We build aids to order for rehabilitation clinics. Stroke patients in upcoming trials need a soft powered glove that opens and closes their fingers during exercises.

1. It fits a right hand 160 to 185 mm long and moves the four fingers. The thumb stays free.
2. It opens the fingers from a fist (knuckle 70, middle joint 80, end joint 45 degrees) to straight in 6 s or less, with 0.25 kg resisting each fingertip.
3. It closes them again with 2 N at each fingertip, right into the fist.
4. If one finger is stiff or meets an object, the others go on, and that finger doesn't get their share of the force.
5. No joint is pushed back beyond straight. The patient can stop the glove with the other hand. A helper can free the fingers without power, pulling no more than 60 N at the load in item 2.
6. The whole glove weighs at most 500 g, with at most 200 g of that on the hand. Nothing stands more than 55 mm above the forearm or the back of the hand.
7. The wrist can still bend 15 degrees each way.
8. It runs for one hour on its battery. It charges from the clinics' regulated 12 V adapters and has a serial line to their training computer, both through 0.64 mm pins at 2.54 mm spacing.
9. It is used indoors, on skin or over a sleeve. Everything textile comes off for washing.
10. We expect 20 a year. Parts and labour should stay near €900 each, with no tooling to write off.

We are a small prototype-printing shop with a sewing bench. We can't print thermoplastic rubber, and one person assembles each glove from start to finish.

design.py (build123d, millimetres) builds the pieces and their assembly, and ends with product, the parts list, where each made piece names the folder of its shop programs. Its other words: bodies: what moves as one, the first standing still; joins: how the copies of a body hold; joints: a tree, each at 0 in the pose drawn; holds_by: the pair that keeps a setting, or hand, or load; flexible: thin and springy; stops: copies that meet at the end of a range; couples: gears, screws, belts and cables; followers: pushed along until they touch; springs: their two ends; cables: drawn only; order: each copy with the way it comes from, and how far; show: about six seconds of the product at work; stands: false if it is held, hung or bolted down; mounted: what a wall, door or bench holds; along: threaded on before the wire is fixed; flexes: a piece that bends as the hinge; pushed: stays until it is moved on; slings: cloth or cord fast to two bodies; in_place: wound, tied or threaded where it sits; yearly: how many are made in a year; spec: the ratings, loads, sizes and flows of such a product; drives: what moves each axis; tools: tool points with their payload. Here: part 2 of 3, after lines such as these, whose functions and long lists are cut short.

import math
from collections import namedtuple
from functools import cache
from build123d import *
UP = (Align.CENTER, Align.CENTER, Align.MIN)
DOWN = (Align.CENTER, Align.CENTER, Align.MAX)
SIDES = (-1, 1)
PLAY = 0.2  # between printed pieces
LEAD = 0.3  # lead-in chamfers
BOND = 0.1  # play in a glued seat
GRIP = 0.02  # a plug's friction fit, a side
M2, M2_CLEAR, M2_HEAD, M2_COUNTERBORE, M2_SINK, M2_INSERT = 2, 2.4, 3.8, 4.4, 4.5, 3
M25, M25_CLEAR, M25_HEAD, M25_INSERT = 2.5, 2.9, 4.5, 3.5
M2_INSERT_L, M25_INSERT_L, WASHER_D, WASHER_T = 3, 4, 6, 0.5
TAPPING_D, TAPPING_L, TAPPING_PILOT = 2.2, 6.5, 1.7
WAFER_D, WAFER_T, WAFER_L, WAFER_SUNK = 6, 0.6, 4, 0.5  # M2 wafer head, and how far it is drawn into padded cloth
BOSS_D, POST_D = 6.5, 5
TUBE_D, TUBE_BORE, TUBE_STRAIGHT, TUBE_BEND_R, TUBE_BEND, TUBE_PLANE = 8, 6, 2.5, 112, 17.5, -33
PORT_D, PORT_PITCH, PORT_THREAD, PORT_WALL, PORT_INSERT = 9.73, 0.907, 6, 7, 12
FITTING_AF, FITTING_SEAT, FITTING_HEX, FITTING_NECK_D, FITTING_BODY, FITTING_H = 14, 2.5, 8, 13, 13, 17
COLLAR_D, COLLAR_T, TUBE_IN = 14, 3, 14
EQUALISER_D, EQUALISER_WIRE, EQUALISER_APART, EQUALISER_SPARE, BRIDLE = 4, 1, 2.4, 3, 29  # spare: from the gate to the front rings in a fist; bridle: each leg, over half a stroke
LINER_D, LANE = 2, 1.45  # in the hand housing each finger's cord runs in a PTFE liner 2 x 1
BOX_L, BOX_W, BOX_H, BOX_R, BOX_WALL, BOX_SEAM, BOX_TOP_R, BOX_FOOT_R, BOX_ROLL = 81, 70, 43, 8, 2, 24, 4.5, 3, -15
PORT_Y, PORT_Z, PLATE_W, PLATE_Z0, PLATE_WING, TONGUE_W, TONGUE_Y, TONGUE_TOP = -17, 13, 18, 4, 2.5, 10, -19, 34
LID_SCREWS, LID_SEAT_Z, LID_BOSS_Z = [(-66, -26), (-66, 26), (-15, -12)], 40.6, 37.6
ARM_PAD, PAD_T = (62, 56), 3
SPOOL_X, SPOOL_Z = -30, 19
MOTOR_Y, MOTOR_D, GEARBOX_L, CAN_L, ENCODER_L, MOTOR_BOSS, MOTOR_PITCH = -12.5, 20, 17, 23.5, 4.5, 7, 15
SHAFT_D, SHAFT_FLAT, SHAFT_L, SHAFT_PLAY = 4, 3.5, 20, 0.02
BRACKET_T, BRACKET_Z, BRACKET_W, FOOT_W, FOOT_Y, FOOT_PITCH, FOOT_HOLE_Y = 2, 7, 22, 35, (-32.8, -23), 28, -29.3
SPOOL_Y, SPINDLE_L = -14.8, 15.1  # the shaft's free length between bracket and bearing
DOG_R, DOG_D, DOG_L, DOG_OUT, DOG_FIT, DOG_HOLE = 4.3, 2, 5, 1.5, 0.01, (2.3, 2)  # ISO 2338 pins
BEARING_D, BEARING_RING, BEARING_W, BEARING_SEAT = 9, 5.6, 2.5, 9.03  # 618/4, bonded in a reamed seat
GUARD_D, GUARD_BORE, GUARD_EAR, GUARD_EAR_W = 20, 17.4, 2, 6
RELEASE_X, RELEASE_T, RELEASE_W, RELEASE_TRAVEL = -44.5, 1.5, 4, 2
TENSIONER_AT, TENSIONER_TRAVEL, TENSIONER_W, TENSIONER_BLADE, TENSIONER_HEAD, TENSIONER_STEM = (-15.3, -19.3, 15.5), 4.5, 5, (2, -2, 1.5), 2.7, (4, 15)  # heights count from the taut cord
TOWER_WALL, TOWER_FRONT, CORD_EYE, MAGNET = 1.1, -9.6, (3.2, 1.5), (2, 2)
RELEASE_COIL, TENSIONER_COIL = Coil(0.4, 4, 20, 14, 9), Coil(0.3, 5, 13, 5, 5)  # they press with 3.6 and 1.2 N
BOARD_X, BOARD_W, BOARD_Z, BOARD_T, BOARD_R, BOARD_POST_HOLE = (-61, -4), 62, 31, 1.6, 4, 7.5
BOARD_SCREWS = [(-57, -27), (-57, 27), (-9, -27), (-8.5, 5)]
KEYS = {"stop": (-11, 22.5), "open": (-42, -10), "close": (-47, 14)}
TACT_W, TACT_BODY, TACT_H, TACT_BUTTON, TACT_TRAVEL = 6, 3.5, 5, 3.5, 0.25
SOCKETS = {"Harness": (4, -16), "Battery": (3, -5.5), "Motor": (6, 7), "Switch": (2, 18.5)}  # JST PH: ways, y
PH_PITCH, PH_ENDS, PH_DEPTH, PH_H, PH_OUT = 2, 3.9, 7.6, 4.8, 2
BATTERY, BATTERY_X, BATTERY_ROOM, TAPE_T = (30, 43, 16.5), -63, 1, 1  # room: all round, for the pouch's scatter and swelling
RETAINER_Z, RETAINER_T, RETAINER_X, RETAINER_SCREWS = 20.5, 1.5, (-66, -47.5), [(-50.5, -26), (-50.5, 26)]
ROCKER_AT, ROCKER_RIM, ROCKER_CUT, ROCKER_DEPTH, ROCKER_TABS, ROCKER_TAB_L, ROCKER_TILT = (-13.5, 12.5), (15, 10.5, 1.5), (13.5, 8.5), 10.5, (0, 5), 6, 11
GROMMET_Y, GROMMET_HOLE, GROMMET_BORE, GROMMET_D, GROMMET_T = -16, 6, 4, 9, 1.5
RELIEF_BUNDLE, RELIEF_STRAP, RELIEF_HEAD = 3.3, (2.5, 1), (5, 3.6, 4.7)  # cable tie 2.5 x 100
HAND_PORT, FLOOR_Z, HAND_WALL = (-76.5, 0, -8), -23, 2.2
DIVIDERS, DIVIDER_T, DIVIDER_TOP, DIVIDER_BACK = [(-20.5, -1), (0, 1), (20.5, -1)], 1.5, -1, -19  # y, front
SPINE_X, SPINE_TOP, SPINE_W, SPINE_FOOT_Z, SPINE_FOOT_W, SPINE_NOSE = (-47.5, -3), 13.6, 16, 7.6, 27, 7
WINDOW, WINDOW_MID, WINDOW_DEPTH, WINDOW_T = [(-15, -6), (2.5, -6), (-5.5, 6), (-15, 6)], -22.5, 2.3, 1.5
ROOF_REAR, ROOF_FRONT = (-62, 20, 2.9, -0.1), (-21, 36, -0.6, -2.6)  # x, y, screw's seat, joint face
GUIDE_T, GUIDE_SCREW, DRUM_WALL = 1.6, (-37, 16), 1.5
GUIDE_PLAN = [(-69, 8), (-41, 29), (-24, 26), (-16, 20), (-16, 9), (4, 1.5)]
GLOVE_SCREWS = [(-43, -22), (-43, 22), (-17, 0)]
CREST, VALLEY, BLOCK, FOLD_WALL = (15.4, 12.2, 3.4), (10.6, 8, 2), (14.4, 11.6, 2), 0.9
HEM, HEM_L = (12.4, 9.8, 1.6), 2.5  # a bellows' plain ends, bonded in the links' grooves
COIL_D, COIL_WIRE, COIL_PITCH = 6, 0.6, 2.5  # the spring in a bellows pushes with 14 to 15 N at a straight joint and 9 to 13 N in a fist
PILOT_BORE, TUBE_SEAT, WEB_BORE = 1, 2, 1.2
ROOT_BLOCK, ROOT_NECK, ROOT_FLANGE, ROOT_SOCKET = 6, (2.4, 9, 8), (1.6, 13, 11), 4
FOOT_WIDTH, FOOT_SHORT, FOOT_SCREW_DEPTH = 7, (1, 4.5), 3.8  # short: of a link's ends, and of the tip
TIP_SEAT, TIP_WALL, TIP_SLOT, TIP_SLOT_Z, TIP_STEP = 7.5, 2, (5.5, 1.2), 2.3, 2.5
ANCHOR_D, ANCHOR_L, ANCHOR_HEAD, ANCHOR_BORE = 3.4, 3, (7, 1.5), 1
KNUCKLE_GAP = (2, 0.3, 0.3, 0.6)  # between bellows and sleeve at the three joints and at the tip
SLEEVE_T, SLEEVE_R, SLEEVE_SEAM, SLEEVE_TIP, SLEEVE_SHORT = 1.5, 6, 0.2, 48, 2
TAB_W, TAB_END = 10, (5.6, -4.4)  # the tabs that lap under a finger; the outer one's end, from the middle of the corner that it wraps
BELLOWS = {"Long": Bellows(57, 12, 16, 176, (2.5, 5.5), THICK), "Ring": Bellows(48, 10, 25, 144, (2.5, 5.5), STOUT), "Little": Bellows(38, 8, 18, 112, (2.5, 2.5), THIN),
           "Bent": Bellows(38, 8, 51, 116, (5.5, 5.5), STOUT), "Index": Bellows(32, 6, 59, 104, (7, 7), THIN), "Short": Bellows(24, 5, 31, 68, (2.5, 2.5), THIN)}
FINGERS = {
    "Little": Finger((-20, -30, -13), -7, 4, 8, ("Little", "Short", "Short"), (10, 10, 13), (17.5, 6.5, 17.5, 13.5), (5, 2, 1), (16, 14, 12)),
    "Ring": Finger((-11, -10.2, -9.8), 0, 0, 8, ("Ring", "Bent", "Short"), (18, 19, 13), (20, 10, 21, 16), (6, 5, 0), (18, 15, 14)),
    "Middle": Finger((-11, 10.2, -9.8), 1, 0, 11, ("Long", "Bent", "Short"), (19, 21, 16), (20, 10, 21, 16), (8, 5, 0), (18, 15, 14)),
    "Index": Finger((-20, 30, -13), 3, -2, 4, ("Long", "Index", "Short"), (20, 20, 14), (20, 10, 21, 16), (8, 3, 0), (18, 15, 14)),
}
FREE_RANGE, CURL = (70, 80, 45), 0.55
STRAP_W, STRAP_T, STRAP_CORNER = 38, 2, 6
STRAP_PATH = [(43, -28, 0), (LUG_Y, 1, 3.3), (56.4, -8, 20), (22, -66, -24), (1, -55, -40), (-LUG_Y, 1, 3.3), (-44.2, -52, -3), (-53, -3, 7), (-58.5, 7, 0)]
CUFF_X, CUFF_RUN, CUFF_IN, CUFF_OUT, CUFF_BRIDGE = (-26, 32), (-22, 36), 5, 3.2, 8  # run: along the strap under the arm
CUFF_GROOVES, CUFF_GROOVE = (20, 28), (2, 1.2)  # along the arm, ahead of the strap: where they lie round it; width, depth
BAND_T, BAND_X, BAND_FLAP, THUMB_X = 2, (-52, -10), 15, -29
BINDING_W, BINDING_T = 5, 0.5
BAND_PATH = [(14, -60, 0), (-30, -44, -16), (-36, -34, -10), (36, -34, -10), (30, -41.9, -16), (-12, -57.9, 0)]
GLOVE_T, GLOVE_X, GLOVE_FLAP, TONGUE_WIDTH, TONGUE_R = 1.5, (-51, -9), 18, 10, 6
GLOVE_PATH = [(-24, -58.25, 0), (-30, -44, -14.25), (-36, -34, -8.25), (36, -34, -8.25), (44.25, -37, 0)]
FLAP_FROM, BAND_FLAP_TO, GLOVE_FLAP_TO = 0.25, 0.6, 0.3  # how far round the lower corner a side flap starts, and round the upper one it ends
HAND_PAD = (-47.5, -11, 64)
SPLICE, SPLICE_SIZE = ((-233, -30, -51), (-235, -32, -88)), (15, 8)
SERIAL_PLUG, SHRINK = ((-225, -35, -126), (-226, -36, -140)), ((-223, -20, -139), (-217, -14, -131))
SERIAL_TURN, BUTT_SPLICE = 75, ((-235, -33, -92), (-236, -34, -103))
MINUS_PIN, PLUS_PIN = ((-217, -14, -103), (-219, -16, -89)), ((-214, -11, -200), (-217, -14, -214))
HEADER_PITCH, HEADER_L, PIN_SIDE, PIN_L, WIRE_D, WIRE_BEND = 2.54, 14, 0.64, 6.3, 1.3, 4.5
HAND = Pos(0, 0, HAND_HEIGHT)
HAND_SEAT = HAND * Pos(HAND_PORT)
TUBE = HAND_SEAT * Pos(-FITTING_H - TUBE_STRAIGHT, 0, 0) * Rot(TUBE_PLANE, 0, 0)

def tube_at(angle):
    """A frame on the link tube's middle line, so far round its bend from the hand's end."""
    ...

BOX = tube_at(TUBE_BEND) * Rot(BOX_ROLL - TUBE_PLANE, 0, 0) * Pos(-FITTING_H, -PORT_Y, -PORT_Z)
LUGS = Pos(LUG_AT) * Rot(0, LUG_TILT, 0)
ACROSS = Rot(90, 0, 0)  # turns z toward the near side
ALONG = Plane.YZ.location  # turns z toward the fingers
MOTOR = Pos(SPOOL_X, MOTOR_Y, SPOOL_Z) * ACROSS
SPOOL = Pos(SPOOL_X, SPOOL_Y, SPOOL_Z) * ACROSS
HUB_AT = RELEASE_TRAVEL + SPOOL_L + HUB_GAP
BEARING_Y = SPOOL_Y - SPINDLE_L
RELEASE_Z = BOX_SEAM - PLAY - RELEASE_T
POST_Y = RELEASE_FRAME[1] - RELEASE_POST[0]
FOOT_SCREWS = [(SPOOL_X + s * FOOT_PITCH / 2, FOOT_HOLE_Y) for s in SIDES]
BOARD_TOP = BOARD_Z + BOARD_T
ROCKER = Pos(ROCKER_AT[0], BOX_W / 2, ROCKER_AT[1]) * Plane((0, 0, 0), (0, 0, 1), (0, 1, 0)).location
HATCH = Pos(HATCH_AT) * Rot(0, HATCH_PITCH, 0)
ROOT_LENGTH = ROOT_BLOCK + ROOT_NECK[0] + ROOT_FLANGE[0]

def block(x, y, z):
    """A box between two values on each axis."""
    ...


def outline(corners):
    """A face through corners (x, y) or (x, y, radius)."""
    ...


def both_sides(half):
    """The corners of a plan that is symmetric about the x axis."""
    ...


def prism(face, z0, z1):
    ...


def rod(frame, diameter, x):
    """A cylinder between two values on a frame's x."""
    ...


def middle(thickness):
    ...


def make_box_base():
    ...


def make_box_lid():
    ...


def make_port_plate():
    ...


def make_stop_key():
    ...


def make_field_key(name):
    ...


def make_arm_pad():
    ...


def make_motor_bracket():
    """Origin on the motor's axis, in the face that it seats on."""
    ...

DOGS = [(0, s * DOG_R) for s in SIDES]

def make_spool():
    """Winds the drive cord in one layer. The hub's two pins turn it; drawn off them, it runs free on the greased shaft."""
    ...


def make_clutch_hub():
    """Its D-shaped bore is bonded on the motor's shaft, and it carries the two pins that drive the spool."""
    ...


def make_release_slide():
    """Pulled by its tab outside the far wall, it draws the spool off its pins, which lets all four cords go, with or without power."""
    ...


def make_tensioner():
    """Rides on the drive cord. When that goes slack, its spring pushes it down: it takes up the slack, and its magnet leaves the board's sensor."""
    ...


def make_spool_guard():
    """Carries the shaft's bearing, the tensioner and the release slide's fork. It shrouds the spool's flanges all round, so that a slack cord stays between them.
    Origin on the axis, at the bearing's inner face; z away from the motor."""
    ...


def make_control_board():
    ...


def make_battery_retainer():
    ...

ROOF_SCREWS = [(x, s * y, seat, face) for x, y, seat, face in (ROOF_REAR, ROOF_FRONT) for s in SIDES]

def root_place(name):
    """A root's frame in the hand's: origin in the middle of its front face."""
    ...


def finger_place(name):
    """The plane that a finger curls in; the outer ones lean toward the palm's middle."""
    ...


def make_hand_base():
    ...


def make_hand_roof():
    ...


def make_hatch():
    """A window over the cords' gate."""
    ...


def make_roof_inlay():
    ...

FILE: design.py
def make_cord_guide():
    """Covers the liners on their drums and holds the roots down in their bulkheads. All but its tongue."""
    x, y, seat, face = ROOF_FRONT
    shoe_z = FINGERS["Index"].root[2] + CREST[1] / 2 + 0.3
    with BuildPart() as guide:
        add(prism(outline(both_sides(GUIDE_PLAN)), DIVIDER_TOP, DIVIDER_TOP + GUIDE_T))
        for s in SIDES:  # arms that carry the roof's front screws
            inner = DIVIDERS[-1][0] + DIVIDER_T
            add(block((x - 8, x - 2), sorted((s * inner, s * (inner + 3.5))), (face, DIVIDER_TOP)))
            add(prism(outline([(x - 8, s * inner), (x - 2, s * inner), (x + 1.5, s * (y - 2)), (x, s * (y + 2)), (x - 8, s * (y - 2))]), shoe_z, face))
            with Locations((x, s * y, face)):
                Cylinder(BOSS_D / 2, face - shoe_z, align=DOWN)
                Cylinder(M2_INSERT / 2, face - shoe_z, align=DOWN, mode=Mode.SUBTRACT)
        for name, finger in FINGERS.items():  # keys that close the notches over the necks
            top = DIVIDER_TOP if abs(finger.root[1]) < DIVIDERS[-1][0] else face
            add(root_place(name) * block((PLAY - ROOT_BLOCK - ROOT_NECK[0], -ROOT_BLOCK - PLAY), (-ROOT_NECK[1] / 2, ROOT_NECK[1] / 2), (ROOT_NECK[2] / 2, top - finger.root[2])))
        with Locations(*[(GUIDE_SCREW[0], s * GUIDE_SCREW[1], DIVIDER_TOP) for s in SIDES]):
            Cylinder(M2_CLEAR / 2, GUIDE_T, align=UP, mode=Mode.SUBTRACT)
    return guide.part


# ---------------------------------------------------------------- actuators

def on_bellows(kind, s):
    """A frame on a bellows' middle line, so far from its first fold; before and beyond the folds that line runs straight."""
    length, turn = BELLOWS[kind].length, BELLOWS[kind].turn
    radius, bent = length / math.radians(turn), min(max(s, 0), length)
    return Pos(0, 0, -radius) * Rot(0, turn * bent / length, 0) * Pos(s - bent, 0, radius)


@cache
def stations(name):
    """In a finger's frame: where its three bellows start, where its three links do, and its end."""
    starts, links, at = [], [], Rot(0, FINGERS[name].pitch, 0)
    for kind, length in zip(FINGERS[name].bellows, FINGERS[name].blocks):
        starts.append(at)
        links.append(at * on_bellows(kind, BELLOWS[kind].length))
        at = links[-1] * Pos(length, 0, 0)
    return starts, links, at


def joint_frame(name, k):
    """The middle of the valley that lies over joint k, in the finger's frame."""
    kind = FINGERS[name].bellows[k]
    return stations(name)[0][k] * on_bellows(kind, (FINGERS[name].valleys[k] + 0.5) * BELLOWS[kind].length / BELLOWS[kind].count)


def pivot(name, k):
    return joint_frame(name, k) * Pos(0, 0, -FINGERS[name].drops[k])


def bellows_place(name, k):
    return HAND * finger_place(name) * stations(name)[0][k]


def link_place(name, k):
    return HAND * (finger_place(name) * stations(name)[1][k - 1] if k else root_place(name))


def ring(frame, size, inset=0.0):
    """A section with bevelled corners, across the frame's x."""
    w, h, bevel = size[0] / 2 - inset, size[1] / 2 - inset, max(size[2] - 0.6 * inset, 0.6)
    quarter = [(w, h - bevel), (w - bevel, h)]
    half = quarter + [(-y, z) for y, z in quarter[::-1]]
    return Wire.make_polygon([(frame * Pos(0, y, z)).position for y, z in half + [(-y, -z) for y, z in half]])


@cache
def sleeve_corners(name):
    """Where the back of the finger's sleeves lies at its three joints and at its tip, and the pitches between them."""
    frames = [joint_frame(name, k) for k in range(3)] + [stations(name)[2] * Pos(-SLEEVE_SHORT, 0, 0)]
    corners = [(frame * Pos(0, 0, -CREST[1] / 2 - gap)).position for frame, gap in zip(frames, KNUCKLE_GAP)]
    return corners, [math.degrees(math.atan2(a.Z - b.Z, b.X - a.X)) for a, b in zip(corners, corners[1:])]


@cache
def sleeve_run(name):
    """For each of the finger's three sleeves: its frame (on its back, at the joint), its length, and the mitres of its ends."""
    corners, pitches = sleeve_corners(name)
    mitres = [0, *((b - a) / 2 for a, b in zip(pitches, pitches[1:])), SLEEVE_TIP]
    return [(Pos(a) * Rot(0, pitch, 0), (b - a).length, mitres[k:k + 2]) for k, (a, b, pitch) in enumerate(zip(corners, corners[1:], pitches))]


def drawn_angles(name):
    pitches = [0, *sleeve_corners(name)[1]]
    return [round(b - a) for a, b in zip(pitches, pitches[1:])]


def stroke(name, k):
    """How much a bellows shortens from its drawn length until its joint is straight."""
    starts, links, end = stations(name)
    straight = pivot(name, k) * Rot(0, -drawn_angles(name)[k], 0) * pivot(name, k).inverse() * links[k]
    return BELLOWS[FINGERS[name].bellows[k]].length - (straight.position - starts[k].position).length


def seats(name, k):
    """How deep joint k's spring sits in the inner and in the outer link."""
    return BELLOWS[FINGERS[name].bellows[k]].seats


def tubes(name, k):
    """The telescope in joint k's spring."""
    return BELLOWS[FINGERS[name].bellows[k]].tubes


def foot_screw(name, k):
    """Where the screw goes that holds link k + 1 on its sleeve: on the sleeve's back, in the sleeve's frame."""
    along = FINGERS[name].blocks[k] / 2 if k < 2 else (HEM_L + TIP_SEAT) / 2
    return Pos((sleeve_run(name)[k][0].inverse() * stations(name)[1][k] * Pos(along, 0, 0)).position.X, 0, 0)


def lofted(sections, inset=0.0):
    return Solid.make_loft([ring(*section, inset) for section in sections], ruled=True)


def bellows_seat(frame, depth, tube):
    """Cut into a link's end, along the frame's x: a groove for the hem, a pocket for the spring, and in its floor the seat of a tube."""
    hem = [(frame * Pos(x, 0, 0), HEM) for x in (0, HEM_L)]
    return [lofted(hem, -BOND / 2) - lofted(hem, FOLD_WALL + BOND / 2), rod(frame, COIL_D + PLAY, (0, depth)), rod(frame, tube + BOND, (0, depth + TUBE_SEAT))]


def make_root(name):
    """Its neck sits in the bulkhead and its flange behind that, and the liner ends in it."""
    front = Rot(FINGERS[name].roll, 0, 0) * stations(name)[0][0]
    inward, start = front * Rot(0, 0, 180), -ROOT_BLOCK
    with BuildPart() as root:
        add(lofted([(Pos(start, 0, 0), BLOCK), (front * Pos(start / 2, 0, 0), BLOCK), (front, BLOCK)]))
        for thickness, width, height in (ROOT_NECK, ROOT_FLANGE):
            add(block((start - thickness, start), middle(width), middle(height)))
            start -= thickness
        add(bellows_seat(inward, seats(name, 0)[0], tubes(name, 0).stop), mode=Mode.SUBTRACT)
        add([rod(inward, WEB_BORE, (0, ROOT_LENGTH)), rod(inward, LINER_D + PLAY, (ROOT_LENGTH - ROOT_SOCKET, 2 * ROOT_LENGTH))], mode=Mode.SUBTRACT)
    return root.part


def make_link(name, k):
    """The plain block on a phalanx."""
    length, rear, sleeve = FINGERS[name].blocks[k - 1], Pos(), stations(name)[1][k - 1].inverse() * sleeve_run(name)[k - 1][0]
    with BuildPart() as link:
        extrude(Face(ring(rear, BLOCK)), length, dir=(1, 0, 0))
        with BuildPart():  # the foot that the sleeve is screwed to
            add(block((FOOT_SHORT[0], length - FOOT_SHORT[k == 3]), middle(FOOT_WIDTH), (-BLOCK[1], 0.5 - BLOCK[1] / 2)))
            split(bisect_by=Plane(sleeve))
        with Locations(sleeve * foot_screw(name, k - 1)):
            Cylinder(M2_INSERT / 2, FOOT_SCREW_DEPTH, align=UP, mode=Mode.SUBTRACT)
        add(bellows_seat(rear, seats(name, k - 1)[1], tubes(name, k - 1).pilot), mode=Mode.SUBTRACT)
        if k < 3:
            add([*bellows_seat(Pos(length, 0, 0) * Rot(0, 0, 180), seats(name, k)[0], tubes(name, k).stop), rod(rear, WEB_BORE, (0, length))], mode=Mode.SUBTRACT)
        else:  # seat of the cord's anchor, between four prongs
            add(rod(rear, ANCHOR_D, (TIP_SEAT - ANCHOR_L, TIP_SEAT)), mode=Mode.SUBTRACT)
            add(lofted([(Pos(x, 0, 0), BLOCK) for x in (TIP_SEAT, length)], TIP_WALL), mode=Mode.SUBTRACT)
            with Locations(*[(length, 0, s * TIP_SLOT_Z) for s in SIDES]):
                Box(2 * TIP_SLOT[0], CREST[0], TIP_SLOT[1], mode=Mode.SUBTRACT)
            add(block((length - TIP_STEP, length), (-CREST[0], CREST[0]), (-CREST[1], -TIP_SLOT_Z)), mode=Mode.SUBTRACT)
    return link.part


def bellows_sections(kind):
    length, count = BELLOWS[kind][:2]
    folds = [(length * n / (2 * count), VALLEY if n % 2 else CREST) for n in range(1, 2 * count)]
    return [(on_bellows(kind, s), size) for s, size in [(-HEM_L, HEM), (0, HEM), *folds, (length, HEM), (length + HEM_L, HEM)]]


def make_bellows(kind):
    """The folds over one joint, in one piece."""
    with BuildPart() as bellows:
        add(lofted(bellows_sections(kind)))
        add(lofted(bellows_sections(kind), FOLD_WALL), mode=Mode.SUBTRACT)
    return bellows.part


def make_bent_tube(kind, outside, bore, run):
    """A tube along a bellows' middle line."""
    length = BELLOWS[kind].length
    folds = max(run[0], 0), min(run[1], length)
    start, bend, halfway, after, end = (on_bellows(kind, s).position for s in (run[0], folds[0], sum(folds) / 2, folds[1], run[1]))
    with BuildPart() as tube:
        with BuildLine():
            if run[0] < 0:
                Line(start, bend)
            ThreePointArc(bend, halfway, after)
            if run[1] > length:
                Line(after, end)
        with BuildSketch(Plane(on_bellows(kind, run[0]) * ALONG)):
            Circle(outside / 2)
            Circle(bore / 2, mode=Mode.SUBTRACT)
        sweep()
    return tube.part


def make_closing_spring(kind):
    """Seated in both links, it bends its joint on to the fist as the cord is paid out."""
    inner, outer = BELLOWS[kind].seats
    return make_bent_tube(kind, COIL_D, COIL_D - 2 * COIL_WIRE, (-inner, BELLOWS[kind].length + outer))


def stop_run(name, k):
    inner, outer = seats(name, k)
    return -inner - TUBE_SEAT, BELLOWS[FINGERS[name].bellows[k]].length + outer - stroke(name, k)


def make_stop_tube(name, k):
    """Set warm to its bellows' curve and bonded in the inner link, it slides on the pilot tube. When the joint is straight, its end meets
    the floor of the outer link's pocket, so that no pull on the cord bends that joint backward."""
    return make_bent_tube(FINGERS[name].bellows[k], tubes(name, k).stop, tubes(name, k).bore, stop_run(name, k))


def pilot_run(kind):
    inner, outer = BELLOWS[kind].seats
    return LEAD - inner - TUBE_SEAT + max(stroke(*joint) for joint in bellows_joints(kind)), BELLOWS[kind].length + outer + TUBE_SEAT


def make_pilot_tube(kind):
    """Bonded in the outer link, it stays inside the stop tube over the joint's whole range: the two line the cord and guide the spring from end to end."""
    return make_bent_tube(kind, BELLOWS[kind].tubes.pilot, PILOT_BORE, pilot_run(kind))


def make_cord_anchor():
    """The cord is knotted in front of it, where scissors reach it."""
    with BuildPart() as anchor:
        Cylinder((ANCHOR_D - BOND) / 2, ANCHOR_L, align=DOWN)
        chamfer(anchor.faces().sort_by(Axis.Z)[0].edges(), LEAD)
        Cylinder(ANCHOR_HEAD[0] / 2, ANCHOR_HEAD[1], align=UP)
        Hole(ANCHOR_BORE / 2)
    return anchor.part


# ---------------------------------------------------------------- textiles

Leg = namedtuple("Leg", "start straight point heading turn radius")  # where it starts along the path, its straight, then its bend


def legs(circles):
    """A path's straights and bends, from the circles that it runs round."""
    lines = []
    for (ay, az, ar), (by, bz, br) in zip(circles, circles[1:]):
        apart = math.hypot(by - ay, bz - az)
        heading = math.atan2(bz - az, by - ay) - math.asin((br - ar) / apart)
        lines.append((math.sqrt(apart ** 2 - (br - ar) ** 2), Vector(ay + ar * math.sin(heading), az - ar * math.cos(heading)), heading, br))
    path, start = [], 0
    for (straight, point, heading, radius), after in zip(lines, [*lines[1:], lines[-1]]):
        turn = math.copysign((after[2] - heading) * math.copysign(1, radius) % math.tau, radius)
        path.append(Leg(start, straight, point, heading, turn, radius))
        start += straight + turn * radius
    return path


def path_length(path):
    return path[-1].start + path[-1].straight


def corners_of(path):
    """How far along the path its straights start and end."""
    return [s for leg in path for s in (leg.start, leg.start + leg.straight)]


def round_bend(path, k, share):
    """How far along the path a share of its bend k lies."""
    return path[k].start + path[k].straight + share * path[k].turn * path[k].radius


def on_path(path, s, left=0.0):
    leg = [leg for leg in path if leg.start <= max(s, 0)][-1]
    ahead, normal = Vector(math.cos(leg.heading), math.sin(leg.heading)), Vector(-math.sin(leg.heading), math.cos(leg.heading))
    if s - leg.start <= leg.straight or not leg.radius:
        return leg.point + ahead * (s - leg.start) + normal * left
    angle = (s - leg.start - leg.straight) / leg.radius
    return leg.point + ahead * leg.straight + normal * leg.radius + (ahead * math.sin(angle) - normal * math.cos(angle)) * (leg.radius - left)


def cloth(path, across, x, run=None):
    """The part of a path between two offsets to its left, and between two values of x."""
    s0, s1 = run or (0, path_length(path))
    stops = [s0, *(s for s in corners_of(path) if s0 + 0.01 < s < s1 - 0.01), s1]
    edges = [Edge.make_line(on_path(path, s, across[0]), on_path(path, s, across[1])) for s in (s0, s1)]
    for left in across:
        for a, b in zip(stops, stops[1:]):
            p, m, q = (on_path(path, s, left) for s in (a, (a + b) / 2, b))
            edges.append(Edge.make_line(p, q) if (m - (p + q) / 2).length < 1e-6 else Edge.make_three_point_arc(p, m, q))
    return Solid.extrude(Plane.YZ.offset(x[0]) * Face(Wire.combine(edges)[0]), (x[1] - x[0], 0, 0))


STRAP, BAND, GLOVE = legs(STRAP_PATH), legs(BAND_PATH), legs(GLOVE_PATH)
BAND_FLAP_RUN, GLOVE_FLAP_RUN = ((round_bend(path, 0, FLAP_FROM), round_bend(path, 1, to)) for path, to in ((BAND, BAND_FLAP_TO), (GLOVE, GLOVE_FLAP_TO)))
THUMB_RUN = (round_bend(BAND, 2, 1), round_bend(BAND, 3, 1) + 10)
GLOVE_Z = GLOVE_PATH[2][1] - GLOVE_PATH[2][2]  # middle of the cloth on the back of the hand


def make_forearm_strap():
    """Both ends fold back round their lugs on hook and loop, whose tapes aren't drawn, so that it comes off for washing."""
    with BuildPart() as strap:
        add(cloth(STRAP, middle(STRAP_T), middle(STRAP_W)))
        fillet([strap.edges().sort_by_distance((s * STRAP_W / 2, *STRAP_PATH[-1][:2]))[0] for s in SIDES], STRAP_CORNER)
    return strap.part


def make_arm_cuff():
    start, slot = STRAP[3].start, middle(STRAP_W + PLAY)
    run = (start + CUFF_RUN[0] + STRAP[3].straight / 2, start + CUFF_RUN[1])
    with BuildPart() as cuff:
        add(cloth(STRAP, (-CUFF_IN, CUFF_OUT), CUFF_X, run))
        chamfer([e for face in cuff.faces().filter_by(Axis.X) for e in face.edges()], 1.5)
        for span in ((run[0] - 1, start + (STRAP[3].straight - CUFF_BRIDGE) / 2), (start + (STRAP[3].straight + CUFF_BRIDGE) / 2, run[1] + 1)):  # a bridge stays over the strap
            add(cloth(STRAP, (0, 2 * CUFF_OUT), slot, span), mode=Mode.SUBTRACT)
        add(cloth(STRAP, (-STRAP_T / 2, STRAP_T / 2 + PLAY), slot, (run[0] - 1, run[1] + 1)), mode=Mode.SUBTRACT)
        for s in CUFF_GROOVES:
            add(cloth(STRAP, (-CUFF_IN - 1, CUFF_GROOVE[1] - CUFF_IN), (STRAP_W / 2, CUFF_X[1]), (start + s, start + s + CUFF_GROOVE[0])), mode=Mode.SUBTRACT)
    return cuff.part


def make_hand_band():
    """Its ends overlap under the palm and close by hook and loop, whose tapes aren't drawn."""
    with BuildPart() as band:
        add(cloth(BAND, middle(BAND_T), BAND_X))
        add(cloth(BAND, middle(BAND_T), (BAND_X[1], BAND_FLAP), BAND_FLAP_RUN))
        add(cloth(BAND, middle(2 * BAND_T), (BAND_X[0], THUMB_X), THUMB_RUN), mode=Mode.SUBTRACT)  # the thumb's way out
        with Locations(*[(x, y, FLOOR_Z) for x, y in GLOVE_SCREWS]):
            Cylinder(M25_CLEAR / 2, BAND_T, align=DOWN, mode=Mode.SUBTRACT)
    return band.part


def binding_path():
    """Round the outside of the band, on the little finger's side."""
    left = (BAND_T + BINDING_T) / 2
    ends = [on_path(BAND, s, left + BOND) for s in BAND_FLAP_RUN]
    return legs([(ends[0].X, ends[0].Y, 0), *((y, z, radius - left) for y, z, radius in BAND_PATH[1:3]), (ends[1].X, ends[1].Y, 0)])


def make_band_binding():
    """The tape that is sewn along the band's rear and front edges."""
    with BuildPart() as binding:
        add(cloth(binding_path(), middle(BINDING_T), (0, BINDING_W)))
    return binding.part


def tongue(name):
    """The glove's tongue that reaches a finger's first sleeve: its y, and its path in x and z."""
    end = (finger_place(name) * sleeve_run(name)[0][0] * Pos(0, 0, -SLEEVE_T / 2)).position
    y = max(min(end.Y, GLOVE_PATH[3][0] - 1 - TONGUE_WIDTH / 2), GLOVE_PATH[2][0] + 1 + TONGUE_WIDTH / 2)
    return y, legs([(GLOVE_X[1], GLOVE_Z, 0), (GLOVE_X[1] + 2, GLOVE_Z - TONGUE_R, -TONGUE_R), (end.X, min(end.Z, GLOVE_Z - 1), 0)])


def make_glove_back():
    with BuildPart() as glove:
        add(cloth(GLOVE, middle(GLOVE_T), GLOVE_X))
        add(cloth(GLOVE, middle(GLOVE_T), (GLOVE_X[1], GLOVE_FLAP), GLOVE_FLAP_RUN))
        for y, path in map(tongue, FINGERS):
            add(Pos(0, y) * Rot(0, 0, -90) * cloth(path, middle(GLOVE_T), middle(TONGUE_WIDTH)))
        with Locations(*[(x, y, GLOVE_Z) for x, y in GLOVE_SCREWS]):
            Cylinder(M25_CLEAR / 2, GLOVE_T, mode=Mode.SUBTRACT)
    return glove.part


HAND_PAD_OUTLINE = both_sides([(HAND_PAD[0] - 1.5, HAND_PAD[2] / 2, 5), (HAND_PAD[1], HAND_PAD[2] / 2, 5)])


def make_hand_pad():
    """Keeps the screws' heads off the skin."""
    with BuildPart() as pad:
        extrude(outline(HAND_PAD_OUTLINE), PAD_T)
        with Locations(*GLOVE_SCREWS):
            Hole(WASHER_D / 2 + 0.5)
    return pad.part


def sleeve_path(name, k):
    """The first sleeve is a saddle with tabs that lap under the finger. The other two close round it as a stall, with the seam underneath, and are open only at the creases."""
    width, saddle, tabs, stall = FINGERS[name].sleeve
    y, r = width / 2 - SLEEVE_R, SLEEVE_T / 2 - SLEEVE_R
    back = [(-y, -SLEEVE_R, r), (y, -SLEEVE_R, r)]
    if k:
        return legs([(-SLEEVE_SEAM / 2, SLEEVE_T / 2 - stall, 0), (-y, SLEEVE_R - stall, r), *back, (y, SLEEVE_R - stall, r), (SLEEVE_SEAM / 2, SLEEVE_T / 2 - stall, 0)])
    z, lap = SLEEVE_R - tabs, SLEEVE_T + SLEEVE_SEAM
    return legs([(y + TAB_END[0], z + TAB_END[1], 0), (y, z, r - lap), (-y, z - lap, r), *back, (y, z, r), (-y, z + r, 0)])


def sleeve_stops(name, k):
    """How far round a sleeve the straights of its saddle or stall start and end."""
    stops, skirt = corners_of(sleeve_path(name, k)), FINGERS[name].sleeve[1] - SLEEVE_R
    return stops if k else [stops[5] - skirt, *stops[5:9], stops[8] + skirt]


def tab_span(name):
    """Where the first sleeve's tabs lie along it: just behind the crease of the middle joint."""
    front = sleeve_edges(name, 0, sleeve_path(name, 0)[1].start)[1] - 1
    return front - TAB_W, front


def sleeve_end(name, k):
    """The plane of a sleeve's front edge, facing away from it."""
    frame, length, mitres = sleeve_run(name)[k]
    return Plane(Pos(length, 0, 0) * Rot(0, mitres[1], 0) * ALONG)


def sleeve_edges(name, k, s):
    """Where a sleeve's mitred edges lie, so far round it."""
    (frame, length, mitres), depth = sleeve_run(name)[k], -on_path(sleeve_path(name, k), s).Y
    return depth * math.tan(math.radians(mitres[0])), length - depth * math.tan(math.radians(mitres[1]))


def make_sleeve(name, k):
    """The tabs close by hook and loop, whose tapes aren't drawn."""
    path, stops = sleeve_path(name, k), sleeve_stops(name, k)

    def section(s):
        (rear, front), (inner, outer) = sleeve_edges(name, k, s), (on_path(path, s, left) for left in middle(SLEEVE_T))
        return Wire.make_polygon([(rear, inner.X, inner.Y), (front, inner.X, inner.Y), (front, outer.X, outer.Y), (rear, outer.X, outer.Y)])

    with BuildPart() as sleeve:
        for n, (a, b) in enumerate(zip(stops, stops[1:])):
            steps = 5 if n % 2 else 1
            add(Solid.make_loft([section(a + (b - a) * step / steps) for step in range(steps + 1)]))
        if k == 0:
            add([cloth(path, middle(SLEEVE_T), tab_span(name), run) for run in ((0, stops[0]), (stops[-1], path_length(path)))])
        with Locations(foot_screw(name, k)):
            Cylinder(M2_CLEAR / 2, SLEEVE_T, align=DOWN, mode=Mode.SUBTRACT)
    return sleeve.part


def fingertip_outline(name):
    slant = 1 / math.cos(math.radians(SLEEVE_TIP))
    half, depth, radius = FINGERS[name].sleeve[0] / 2, FINGERS[name].sleeve[3] * slant, SLEEVE_R * (1 + slant) / 2
    return [(-half, -depth, radius), (half, -depth, radius), (half, 0, radius), (-half, 0, radius)]


def make_fingertip(name):
    """The panel that closes a sleeve."""
    with BuildPart() as panel:
        extrude(outline(fingertip_outline(name)), SLEEVE_T)
    return panel.part


def sleeve_place(name, k):
    return HAND * finger_place(name) * sleeve_run(name)[k][0]


# ---------------------------------------------------------------- bought parts

def make_link_tube():
    bend = math.radians(TUBE_BEND)
    end = Vector(-TUBE_BEND_R * math.sin(bend), 0, TUBE_BEND_R * (1 - math.cos(bend)))
    with BuildPart() as tube:
        with BuildLine():
            Line((TUBE_STRAIGHT + TUBE_IN, 0, 0), (0, 0, 0))
            TangentArc((0, 0, 0), end, tangent=(-1, 0, 0))
            Line(end, end + Vector(-math.cos(bend), 0, math.sin(bend)) * TUBE_IN)
        with BuildSketch(Plane.YZ.offset(TUBE_STRAIGHT + TUBE_IN)):
            Circle(TUBE_D / 2)
            Circle(TUBE_BORE / 2, mode=Mode.SUBTRACT)
        sweep()
    return tube.part


def make_fitting_body():
    with BuildPart() as body:
        with BuildSketch(Plane.XY.offset(FITTING_SEAT)):
            RegularPolygon(FITTING_AF / 2, 6, major_radius=False)
        extrude(amount=FITTING_HEX)
        with BuildPart(mode=Mode.INTERSECT) as turned:
            with Locations((0, 0, FITTING_SEAT)):
                Cylinder(FITTING_AF * 0.6, FITTING_HEX, align=UP)
            chamfer(turned.edges().filter_by(GeomType.CIRCLE), 1.2)
        Cylinder(FITTING_NECK_D / 2, FITTING_BODY, align=UP)
        Cylinder(PORT_D / 2, PORT_THREAD, align=DOWN)
        chamfer(body.faces().sort_by(Axis.Z)[0].edges(), 0.5)
        Hole(TUBE_BORE / 2)
        with Locations((0, 0, FITTING_H)):
            Cylinder(TUBE_D / 2, TUBE_IN, align=DOWN, mode=Mode.SUBTRACT)
            Cylinder(TUBE_D / 2 + 1, TUBE_IN / 2 + 1, align=DOWN, mode=Mode.SUBTRACT)
    return body.part


def make_fitting_collar():
    with BuildPart() as collar:
        with Locations((0, 0, FITTING_H)):
            Cylinder(COLLAR_D / 2, COLLAR_T, align=DOWN)
            fillet(collar.edges().filter_by(GeomType.CIRCLE), 0.8)
            Cylinder(TUBE_D / 2 + 1, TUBE_IN / 2, align=DOWN)
            Hole(TUBE_D / 2 + 0.1)
    return collar.part


def make_gear_motor():
    with BuildPart() as motor:
        Cylinder(MOTOR_D / 2, GEARBOX_L, align=DOWN)
        chamfer(motor.edges().filter_by(GeomType.CIRCLE), 0.3)
        Cylinder(MOTOR_BOSS / 2, BRACKET_T / 2, align=UP)
        with BuildSketch(Plane.XY.offset(-GEARBOX_L)):
            Circle(MOTOR_D / 2)
            Rectangle(MOTOR_D, 0.75 * MOTOR_D, mode=Mode.INTERSECT)
        extrude(amount=-CAN_L)
        with Locations((0, 0, -GEARBOX_L - CAN_L)):  # encoder board and its magnet
            Cylinder(MOTOR_D / 2, 1.6, align=DOWN)
            Cylinder(MOTOR_D / 4, ENCODER_L, align=DOWN)
        Cylinder(SHAFT_D / 2, 8, mode=Mode.SUBTRACT)
        with GridLocations(MOTOR_PITCH, 0, 2, 1):
            Cylinder(M2 / 2, 4, align=DOWN, mode=Mode.SUBTRACT)
    return motor.part


def make_motor_shaft():
    with BuildPart() as shaft:
        with Locations((0, 0, SHAFT_L)):
            Cylinder((SHAFT_D - SHAFT_PLAY) / 2, SHAFT_L + 4, align=DOWN)
        chamfer(shaft.faces().sort_by(Axis.Z)[-1].edges(), 0.3)
        add(block((SHAFT_FLAT - SHAFT_D / 2, SHAFT_D), (-SHAFT_D, SHAFT_D), (MOTOR_Y - SPOOL_Y, SHAFT_L)), mode=Mode.SUBTRACT)
    return shaft.part


def make_bush(outside, bore, length, align=UP):
    """Bearing rings, inserts, washers and sleeving."""
    with BuildPart() as bush:
        Cylinder(outside / 2, length, align=align)
        Hole(bore / 2)
    return bush.part

def make_screw(kind, d, length):
    """Origin in the middle of the face that bears on the work, the shank toward -z."""
    head, height = {"cap": (M2_HEAD if d == M2 else M25_HEAD, d), "button": (4.7, 1.4), "pan": (4.2, 1.8), "wafer": (WAFER_D, WAFER_T), "sunk": (d, 0)}[kind]
    with BuildPart() as screw:
        Cylinder(d / 2, length, align=DOWN)
        chamfer(screw.faces().sort_by(Axis.Z)[0].edges(), d / 9)
        if height:
            Cylinder(head / 2, height, align=UP)
            fillet(screw.faces().sort_by(Axis.Z)[-1].edges(), 0.2 if kind == "cap" else 0.75 * height)
        if kind == "sunk":
            Cone(d / 2, M2_SINK / 2, (M2_SINK - d) / 2, align=DOWN)
        with BuildSketch(Plane.XY.offset(height)):
            if kind in ("pan", "wafer"):
                Rectangle(d, 0.5)
                Rectangle(0.5, d)
            else:
                RegularPolygon(0.36 * d, 6, major_radius=False)
        extrude(amount=-d / 2, mode=Mode.SUBTRACT)
    return screw.part


def make_pin(diameter, length):
    """Dowel pins and magnets."""
    with BuildPart() as pin:
        Cylinder(diameter / 2, length, align=UP)
        chamfer(pin.edges().filter_by(GeomType.CIRCLE), diameter / 10)
    return pin.part


def make_coil(coil):
    return make_bush(coil.outside, coil.outside - 2 * coil.wire, coil.fitted)


def make_equaliser_ring():
    with BuildPart() as equaliser:
        Torus((EQUALISER_D - EQUALISER_WIRE) / 2, EQUALISER_WIRE / 2)
    return equaliser.part


def make_battery():
    with BuildPart() as pack:
        Box(*BATTERY, align=UP)
        fillet(pack.edges().filter_by(Axis.Y), 2.5)
    return pack.part


def make_battery_tape():
    with BuildPart() as tape:
        Box(BATTERY[0] - 7, BATTERY[1] - 6, TAPE_T, align=UP)
    return tape.part


def make_tact_body():
    with BuildPart() as body:
        Box(TACT_W, TACT_W, TACT_BODY, align=UP)
        with GridLocations(TACT_W + 1.5, 4.5, 2, 2):
            Box(1.5, 0.7, 0.3, align=UP)
        with Locations((0, 0, TACT_BODY)):
            Hole(TACT_BUTTON / 2 + 0.1, 1.3)
    return body.part


def make_tact_button():
    with BuildPart() as button:
        with Locations((0, 0, TACT_H)):
            Cylinder(TACT_BUTTON / 2, TACT_H - TACT_BODY + 0.8, align=DOWN)
    return button.part


def ph_width(ways):
    return (ways - 1) * PH_PITCH + PH_ENDS


def make_socket(ways):
    """JST PH, side entry: origin under the middle of its mouth, which faces -x."""
    half = ph_width(ways) / 2
    with BuildPart() as socket:
        add(block((0, PH_DEPTH), (-half, half), (0, PH_H)))
        add([block((0, PH_DEPTH - 2.8), (0.5 - half, half - 0.5), (0.6, PH_H - 0.6)), block((0, 3), (-0.6, 0.6), (0.6, PH_H))], mode=Mode.SUBTRACT)
    return socket.part


def make_plug(ways):
    half = ph_width(ways) / 2
    with BuildPart() as plug:
        add([block((0, PH_DEPTH - 2.8), (0.5 - half - GRIP, half - 0.5 + GRIP), (0.6 - GRIP, PH_H - 0.6 + GRIP)), block((-PH_OUT, 0), (-half, half), (0.4, PH_H - 0.2)), block((0, 2.8), (-0.5, 0.5), (0.6, PH_H - 0.2))])
    return plug.part


def make_rocker_housing():
    with BuildPart() as housing:
        Box(*ROCKER_RIM, align=UP)
        fillet(housing.edges().filter_by(Axis.Z), 1)
        Box(ROCKER_CUT[0] - 0.3, ROCKER_CUT[1] - 0.3, ROCKER_DEPTH, align=DOWN)
        with BuildSketch(Plane.XZ):  # snap wedges
            end = ROCKER_CUT[0] / 2 - 0.2
            Polygon((end, -BOX_WALL), (end, -0.65 * ROCKER_DEPTH), (end + 0.75, -BOX_WALL - 0.4), align=None)
            mirror(about=Plane.YZ)
        extrude(amount=0.22 * ROCKER_CUT[1], both=True)
        with Locations((0, 0, -4)):
            Box(ROCKER_CUT[0] - 2.3, ROCKER_CUT[1] - 1.7, ROCKER_RIM[0], align=UP, mode=Mode.SUBTRACT)
        with Locations(Pos(0, 0, ROCKER_RIM[2] / 2) * ACROSS):
            Cylinder(0.65, ROCKER_CUT[1] - 0.8, mode=Mode.SUBTRACT)
        with Locations(*[(x, 0, -ROCKER_DEPTH) for x in ROCKER_TABS]):
            Box(0.8, 2.8, ROCKER_TAB_L, align=DOWN)
    return housing.part


def make_rocker():
    r, top = ROCKER_CUT[0] / 2 - 1.3, ROCKER_RIM[2] / 2 + 0.3
    rise = top + r * math.tan(math.radians(ROCKER_TILT))
    with BuildPart() as rocker:
        with BuildSketch(Plane.XZ):
            Circle(r)
            Polygon((0, top), (-r, rise), (-r, -2), (r, -2), (r, rise), align=None, mode=Mode.INTERSECT)
        extrude(amount=ROCKER_CUT[1] / 2 - 1, both=True)
        with Locations(ACROSS):
            Cylinder(0.6, ROCKER_CUT[1] - 0.9)
    return rocker.part


def make_grommet():
    with BuildPart() as grommet:
        with Locations((0, 0, -GROMMET_T / 2), (0, 0, 1.5 * GROMMET_T)):
            Cylinder(GROMMET_D / 2, GROMMET_T)
        fillet(grommet.edges().filter_by(GeomType.CIRCLE), 0.6)
        Cylinder(GROMMET_HOLE / 2, GROMMET_T, align=UP)
        Hole(GROMMET_BORE / 2)
    return grommet.part


def make_cable_tie():
    """Drawn round the harness behind the grommet, it takes a pull off the plug."""
    r, (width, t) = RELIEF_BUNDLE / 2, RELIEF_STRAP
    with BuildPart() as tie:
        Cylinder(r + t, width)
        with Locations((r + t / 2, r + RELIEF_HEAD[1] / 2)):
            Box(*RELIEF_HEAD)
        Hole(r)
    return tie.part


def span(ends):
    return (Vector(ends[1]) - Vector(ends[0])).length


def hanging(ends, turn=0):
    """The place of a piece on the harness: z from one end to the other."""
    way = (Vector(ends[1]) - Vector(ends[0])).normalized()
    return HAND * Plane(ends[0], Vector(-1, 1, 0).cross(way), way).location * Rot(0, 0, turn)


def make_splice():
    """A clear lever splice for two wires."""
    width, height = SPLICE_SIZE
    with BuildPart() as splice:
        Box(width, height, span(SPLICE), align=UP)
        chamfer(splice.edges(), 1)
        with Locations(*[(s * width / 4, height / 2, span(SPLICE) * share) for s in SIDES for share in (0.22, 0.78)]):
            Box(width / 2 - 2, 3, span(SPLICE) / 3)
        with Locations(*[(s * width / 4, 0, z) for s in SIDES for z in (0, span(SPLICE))]):
            Cylinder(1.6, 16, mode=Mode.SUBTRACT)
    return splice.part


def make_header_housing(ways):
    with BuildPart() as housing:
        Box(ways * HEADER_PITCH, HEADER_PITCH, HEADER_L, align=UP)
        with GridLocations(HEADER_PITCH, 0, ways, 1):
            Box(WIRE_D + 0.2, WIRE_D + 0.2, 6, mode=Mode.SUBTRACT)
        with Locations((0, 0, HEADER_L)):
            with GridLocations(HEADER_PITCH, 0, ways, 1):
                Box(PIN_SIDE - 2 * GRIP, PIN_SIDE - 2 * GRIP, 8, mode=Mode.SUBTRACT)
    return housing.part


def make_header_pin():
    with BuildPart() as pin:
        with Locations((0, 0, HEADER_L - 4)):
            Box(PIN_SIDE, PIN_SIDE, PIN_L + 4, align=UP)
    return pin.part


def socket_place(name):
    return BOX * Pos(BOARD_X[0], SOCKETS[name][1], BOARD_TOP)


def fingertip_place(name):
    return sleeve_place(name, 2) * sleeve_end(name, 2).location


def bellows_joints(kind):
    """The joints that one kind of bellows lies over."""
    return [(name, k) for name, finger in FINGERS.items() for k in range(3) if finger.bellows[k] == kind]


def anchor_place(name):
    return link_place(name, 3) * Pos(TIP_SEAT, 0, 0) * ALONG


def screw_place(name, k):
    """On the back of a sleeve, facing the finger."""
    return sleeve_place(name, k) * foot_screw(name, k) * UPSIDE_DOWN


def in_tube(behind):
    """A frame on the link tube's middle line, so far behind the gate."""
    return tube_at(math.degrees((behind - PORT_WALL - FITTING_H - TUBE_STRAIGHT) / TUBE_BEND_R))


# The drive cord is spliced to the rear ring. A bridle runs through that to the two front rings, and through each of these runs the one cord of two fingers.
# With the hand open, the rear ring is still inside the box's fitting
PAIRS = {-1: ("Little", "Ring"), 1: ("Index", "Middle")}
STROKES = {name: sum(stroke(name, k) for k in range(3)) / CURL for name in FINGERS}
RINGS_BEHIND = {side: EQUALISER_SPARE + (1 - CURL) * sum(STROKES[name] for name in pair) / 2 for side, pair in PAIRS.items()}
FRONT_RINGS = {side: in_tube(behind) * Pos(0, side * EQUALISER_APART / 2, 0) for side, behind in RINGS_BEHIND.items()}
REAR_RING = in_tube(sum(RINGS_BEHIND.values()) / 2 + BRIDLE)
EQUALISER_EYE = EQUALISER_D / 2 - EQUALISER_WIRE
TENSIONER = BOX * Pos(TENSIONER_AT)
RELEASE_SPRING = BOX * Pos(RELEASE_X, POST_Y, RELEASE_Z + RELEASE_T / 2) * ACROSS
FITTINGS = [BOX * Pos(0, PORT_Y, PORT_Z) * ALONG, HAND_SEAT * Rot(0, 0, 180) * ALONG]
BEARING = BOX * Pos(SPOOL_X, BEARING_Y, SPOOL_Z) * ACROSS
GROMMET = BOX * Pos(-BOX_L, GROMMET_Y, BOX_SEAM) * ALONG
RELIEF_X = 2 * GROMMET_T + RELIEF_HEAD[2] / 2 - BOX_L
UPSIDE_DOWN = Rot(180, 0, 0)
GLOVE_INSIDE = GLOVE_Z - GLOVE_T / 2

if __name__ == "__main__":
    small_insert, large_insert = make_bush(M2_INSERT, M2, M2_INSERT_L, DOWN), make_bush(M25_INSERT, M25, M25_INSERT_L, DOWN)
    case_screw, tapping_screw, washer = make_screw("cap", M2, 6), make_screw("pan", TAPPING_D, TAPPING_L), make_bush(WASHER_D, M25 + 0.2, WASHER_T)
    assembly = Compound(children=[
        BOX * make_box_base(),  # Box base
        BOX * make_box_lid(),  # Box lid
        BOX * make_port_plate(),  # Port plate
        BOX * make_stop_key(),  # Stop key
        BOX * make_field_key("open"),  # Open key
        BOX * make_field_key("close"),  # Close key
        *[BOX * Pos(x, y, LID_BOSS_Z) * small_insert for x, y in LID_SCREWS],  # Lid insert
        *[BOX * Pos(x, y, LID_SEAT_Z) * case_screw for x, y in LID_SCREWS],  # Lid screw
        BOX * Pos(-BOX_L / 2, 0, -PAD_T) * make_arm_pad(),  # Arm pad
        BOX * LUGS * make_forearm_strap(),  # Forearm strap
        BOX * LUGS * make_arm_cuff(),  # Arm cuff

        BOX * Pos(SPOOL_X, MOTOR_Y, SPOOL_Z) * make_motor_bracket(),  # Motor bracket
        BOX * MOTOR * make_gear_motor(),  # Gear motor
        BOX * MOTOR * make_motor_shaft(),  # Motor shaft
        *[BOX * MOTOR * Pos(s * MOTOR_PITCH / 2, 0, BRACKET_T) * make_screw("sunk", M2, 5) for s in SIDES],  # Motor screw
        BOX * SPOOL * Pos(0, 0, RELEASE_TRAVEL) * make_spool(),  # Spool
        BOX * SPOOL * Pos(0, 0, HUB_AT) * make_clutch_hub(),  # Clutch hub
        *[BOX * SPOOL * Pos(x, y, HUB_AT - DOG_OUT) * make_pin(DOG_D, DOG_L) for x, y in DOGS],  # Clutch pin
        BOX * Pos(0, 0, RELEASE_Z) * make_release_slide(),  # Release slide
        RELEASE_SPRING * make_coil(RELEASE_COIL),  # Release spring
        TENSIONER * make_tensioner(),  # Tensioner
        TENSIONER * Pos(0, 0, TENSIONER_HEAD) * make_coil(TENSIONER_COIL),  # Tensioner spring
        TENSIONER * Pos(0, 0, TENSIONER_STEM[1] - MAGNET[1]) * make_pin(*MAGNET),  # Tensioner magnet
        BEARING * make_spool_guard(),  # Spool guard
        BEARING * make_bush(BEARING_D, BEARING_RING, BEARING_W),  # Bearing outer ring
        BEARING * make_bush(BEARING_RING, SHAFT_D, BEARING_W),  # Bearing inner ring
        *[BOX * Pos(x, y, BRACKET_Z) * large_insert for x, y in FOOT_SCREWS],  # Foot insert
        *[BOX * Pos(x, y, BRACKET_Z + BRACKET_T + GUARD_EAR) * washer for x, y in FOOT_SCREWS],  # Foot washer
        *[BOX * Pos(x, y, BRACKET_Z + BRACKET_T + GUARD_EAR + WASHER_T) * make_screw("cap", M25, 8) for x, y in FOOT_SCREWS],  # Foot screw

        *[BOX * Pos(BATTERY_X, 0, z) * make_battery_tape() for z in (BOX_WALL, RETAINER_Z - TAPE_T)],  # Battery tape
        BOX * Pos(BATTERY_X, 0, BOX_WALL + TAPE_T) * make_battery(),  # Battery
        BOX * Pos(0, 0, RETAINER_Z) * make_battery_retainer(),  # Battery retainer
        *[BOX * Pos(x, y, RETAINER_Z + RETAINER_T) * tapping_screw for x, y in RETAINER_SCREWS],  # Retainer screw
        BOX * Pos(0, 0, BOARD_Z) * make_control_board(),  # Control board
        *[BOX * Pos(x, y, BOARD_TOP) * tapping_screw for x, y in BOARD_SCREWS],  # Board screw
        *[BOX * Pos(x, y, BOARD_TOP) * make_tact_body() for x, y in KEYS.values()],  # Key switch
        *[BOX * Pos(x, y, BOARD_TOP) * make_tact_button() for x, y in KEYS.values()],  # Key switch button
        socket_place("Harness") * make_socket(SOCKETS["Harness"][0]),  # Harness socket
        socket_place("Harness") * make_plug(SOCKETS["Harness"][0]),  # Harness plug
        socket_place("Battery") * make_socket(SOCKETS["Battery"][0]),  # Battery socket
        socket_place("Battery") * make_plug(SOCKETS["Battery"][0]),  # Battery plug
        socket_place("Motor") * make_socket(SOCKETS["Motor"][0]),  # Motor socket
        socket_place("Motor") * make_plug(SOCKETS["Motor"][0]),  # Motor plug
        socket_place("Switch") * make_socket(SOCKETS["Switch"][0]),  # Switch socket
        socket_place("Switch") * make_plug(SOCKETS["Switch"][0]),  # Switch plug
        BOX * ROCKER * make_rocker_housing(),  # Main switch
        BOX * ROCKER * Pos(0, 0, ROCKER_RIM[2] / 2) * Rot(0, -ROCKER_TILT, 0) * make_rocker(),  # Main switch rocker
        GROMMET * make_grommet(),  # Grommet
        BOX * Pos(RELIEF_X, GROMMET_Y, BOX_SEAM) * ALONG * make_cable_tie(),  # Cable tie
        hanging(SPLICE) * make_splice(),  # Splice
        hanging(SERIAL_PLUG, SERIAL_TURN) * make_header_housing(3),  # Serial plug
        hanging(SHRINK) * make_bush(3 * WIRE_D + 0.6, 2 * WIRE_D + 0.4, span(SHRINK)),  # Shrink sleeve
        hanging(BUTT_SPLICE) * make_bush(2 * WIRE_D + 0.6, WIRE_D + 0.4, span(BUTT_SPLICE)),  # Crimp sleeve
        *[hanging(ends) * make_header_housing(1) for ends in (MINUS_PIN, PLUS_PIN)],  # Charging plug
        *[hanging(ends) * make_header_pin() for ends in (MINUS_PIN, PLUS_PIN)],  # Charging pin

        *[place * make_bush(PORT_INSERT, PORT_D, PORT_WALL, DOWN) for place in FITTINGS],  # Port insert
        *[place * make_fitting_body() for place in FITTINGS],  # Fitting
        *[place * make_fitting_collar() for place in FITTINGS],  # Fitting collar
        TUBE * make_link_tube(),  # Link tube
        *[place * make_equaliser_ring() for place in (REAR_RING, *(front * ACROSS for front in FRONT_RINGS.values()))],  # Equaliser ring

        HAND * make_hand_base(),  # Hand base
        HAND * make_hand_roof(),  # Hand roof
        HAND * HATCH * make_hatch(),  # Hatch
        *[HAND * Pos(WINDOW_MID, 0, SPINE_TOP - WINDOW_DEPTH) * Rot(0, 0, turn) * make_roof_inlay() for turn in (0, 180)],  # Roof inlay
        HAND * make_cord_guide(),  # Cord guide
        *[HAND * Pos(GUIDE_SCREW[0], s * GUIDE_SCREW[1], DIVIDER_TOP + GUIDE_T) * tapping_screw for s in SIDES],  # Guide screw
        *[HAND * Pos(x, y, face) * small_insert for x, y, seat, face in ROOF_SCREWS],  # Roof insert
        *[HAND * Pos(x, y, seat) * case_screw for x, y, seat, face in ROOF_SCREWS[:2]],  # Rear roof screw
        *[HAND * Pos(x, y, seat) * make_screw("cap", M2, 5) for x, y, seat, face in ROOF_SCREWS[2:]],  # Front roof screw
        HAND * make_hand_band(),  # Hand band
        *[HAND * Pos(x, 0, 0) * make_band_binding() for x in (BAND_X[0], BAND_FLAP - BINDING_W)],  # Band binding
        HAND * make_glove_back(),  # Glove back
        HAND * Pos(0, 0, GLOVE_INSIDE - PAD_T) * make_hand_pad(),  # Hand pad
        *[HAND * Pos(x, y, FLOOR_Z) * UPSIDE_DOWN * large_insert for x, y in GLOVE_SCREWS],  # Glove insert
        *[HAND * Pos(x, y, GLOVE_INSIDE - WASHER_T) * washer for x, y in GLOVE_SCREWS],  # Glove washer
        *[HAND * Pos(x, y, GLOVE_INSIDE - WASHER_T) * UPSIDE_DOWN * make_screw("button", M25, 8) for x, y in GLOVE_SCREWS],  # Glove screw

        link_place("Little", 0) * make_root("Little"),  # Little root
        link_place("Little", 1) * make_link("Little", 1),  # Little first link
        link_place("Little", 2) * make_link("Little", 2),  # Little second link
        link_place("Little", 3) * make_link("Little", 3),  # Little tip link
        link_place("Ring", 0) * make_root("Ring"),  # Ring root
        link_place("Ring", 1) * make_link("Ring", 1),  # Ring first link
        link_place("Ring", 2) * make_link("Ring", 2),  # Ring second link
        link_place("Ring", 3) * make_link("Ring", 3),  # Ring tip link
        link_place("Middle", 0) * make_root("Middle"),  # Middle root
        link_place("Middle", 1) * make_link("Middle", 1),  # Middle first link
        link_place("Middle", 2) * make_link("Middle", 2),  # Middle second link
        link_place("Middle", 3) * make_link("Middle", 3),  # Middle tip link
        link_place("Index", 0) * make_root("Index"),  # Index root
        link_place("Index", 1) * make_link("Index", 1),  # Index first link
        link_place("Index", 2) * make_link("Index", 2),  # Index second link
        link_place("Index", 3) * make_link("Index", 3),  # Index tip link
        *[bellows_place(*joint) * make_bellows("Long") for joint in bellows_joints("Long")],  # Long bellows
        *[bellows_place(*joint) * make_bellows("Ring") for joint in bellows_joints("Ring")],  # Ring bellows
        *[bellows_place(*joint) * make_bellows("Little") for joint in bellows_joints("Little")],  # Little bellows
        *[bellows_place(*joint) * make_bellows("Bent") for joint in bellows_joints("Bent")],  # Bent bellows
        *[bellows_place(*joint) * make_bellows("Index") for joint in bellows_joints("Index")],  # Index bellows
        *[bellows_place(*joint) * make_bellows("Short") for joint in bellows_joints("Short")],  # Short bellows
        *[bellows_place(*joint) * make_closing_spring("Long") for joint in bellows_joints("Long")],  # Long spring
        *[bellows_place(*joint) * make_closing_spring("Ring") for joint in bellows_joints("Ring")],  # Ring spring
        *[bellows_place(*joint) * make_closing_spring("Little") for joint in bellows_joints("Little")],  # Little spring
        *[bellows_place(*joint) * make_closing_spring("Bent") for joint in bellows_joints("Bent")],  # Bent spring
        *[bellows_place(*joint) * make_closing_spring("Index") for joint in bellows_joints("Index")],  # Index spring
        *[bellows_place(*joint) * make_closing_spring("Short") for joint in bellows_joints("Short")],  # Short spring
        bellows_place("Little", 0) * make_stop_tube("Little", 0),  # Little knuckle stop
        bellows_place("Little", 1) * make_stop_tube("Little", 1),  # Little middle joint stop
        bellows_place("Little", 2) * make_stop_tube("Little", 2),  # Little end joint stop
        bellows_place("Ring", 0) * make_stop_tube("Ring", 0),  # Ring knuckle stop
        bellows_place("Ring", 1) * make_stop_tube("Ring", 1),  # Ring middle joint stop
        bellows_place("Ring", 2) * make_stop_tube("Ring", 2),  # Ring end joint stop
        bellows_place("Middle", 0) * make_stop_tube("Middle", 0),  # Middle knuckle stop
        bellows_place("Middle", 1) * make_stop_tube("Middle", 1),  # Middle middle joint stop
        bellows_place("Middle", 2) * make_stop_tube("Middle", 2),  # Middle end joint stop
        bellows_place("Index", 0) * make_stop_tube("Index", 0),  # Index knuckle stop
        bellows_place("Index", 1) * make_stop_tube("Index", 1),  # Index middle joint stop
        bellows_place("Index", 2) * make_stop_tube("Index", 2),  # Index end joint stop
        *[bellows_place(*joint) * make_pilot_tube("Long") for joint in bellows_joints("Long")],  # Long pilot
        *[bellows_place(*joint) * make_pilot_tube("Ring") for joint in bellows_joints("Ring")],  # Ring pilot
        *[bellows_place(*joint) * make_pilot_tube("Little") for joint in bellows_joints("Little")],  # Little pilot
        *[bellows_place(*joint) * make_pilot_tube("Bent") for joint in bellows_joints("Bent")],  # Bent pilot
        *[bellows_place(*joint) * make_pilot_tube("Index") for joint in bellows_joints("Index")],  # Index pilot
        *[bellows_place(*joint) * make_pilot_tube("Short") for joint in bellows_joints("Short")],  # Short pilot
        *[screw_place(name, k) * small_insert for name in FINGERS for k in range(3)],  # Link insert
        *[screw_place(name, k) * Pos(0, 0, SLEEVE_T - WAFER_SUNK) * make_screw("wafer", M2, WAFER_L) for name in FINGERS for k in range(3)],  # Link screw
        *[anchor_place(name) * make_cord_anchor() for name in FINGERS],  # Cord anchor
        sleeve_place("Little", 0) * make_sleeve("Little", 0),  # Little first sleeve
        sleeve_place("Little", 1) * make_sleeve("Little", 1),  # Little second sleeve
        sleeve_place("Little", 2) * make_sleeve("Little", 2),  # Little tip sleeve
        sleeve_place("Ring", 0) * make_sleeve("Ring", 0),  # Ring first sleeve
        sleeve_place("Ring", 1) * make_sleeve("Ring", 1),  # Ring second sleeve
        sleeve_place("Ring", 2) * make_sleeve("Ring", 2),  # Ring tip sleeve
        sleeve_place("Middle", 0) * make_sleeve("Middle", 0),  # Middle first sleeve
        sleeve_place("Middle", 1) * make_sleeve("Middle", 1),  # Middle second sleeve
        sleeve_place("Middle", 2) * make_sleeve("Middle", 2),  # Middle tip sleeve
        sleeve_place("Index", 0) * make_sleeve("Index", 0),  # Index first sleeve
        sleeve_place("Index", 1) * make_sleeve("Index", 1),  # Index second sleeve
        sleeve_place("Index", 2) * make_sleeve("Index", 2),  # Index tip sleeve
        fingertip_place("Little") * make_fingertip("Little"),  # Little fingertip
        *[fingertip_place(name) * make_fingertip("Ring") for name in list(FINGERS)[1:]],  # Fingertip
    ])


# ---------------------------------------------------------------- product

def at(place, *point):
    return [round(v, 3) for v in (place * Pos(*point)).position]


def way(place, *direction):
    return [round(v, 6) for v in ((place * Pos(*direction)).position - place.position).normalized()]


def copies(name, count):
    return [f"{name}-{n + 1}" for n in range(count)]


def made(name, material, finish, **more):
    return {name: {"folder": name.lower().replace(" ", "_"), "material": material, "finish": finish, **more}}


def unit(name, **parts):
    """The pieces of one bought unit: for each its finish, material, grams and what else it has."""
    return {part.replace("_", " "): {"bought": name, "finish": finish, "material": material, "grams": grams, **(more[0] if more else {})} for part, (finish, material, grams, *more) in parts.items()}
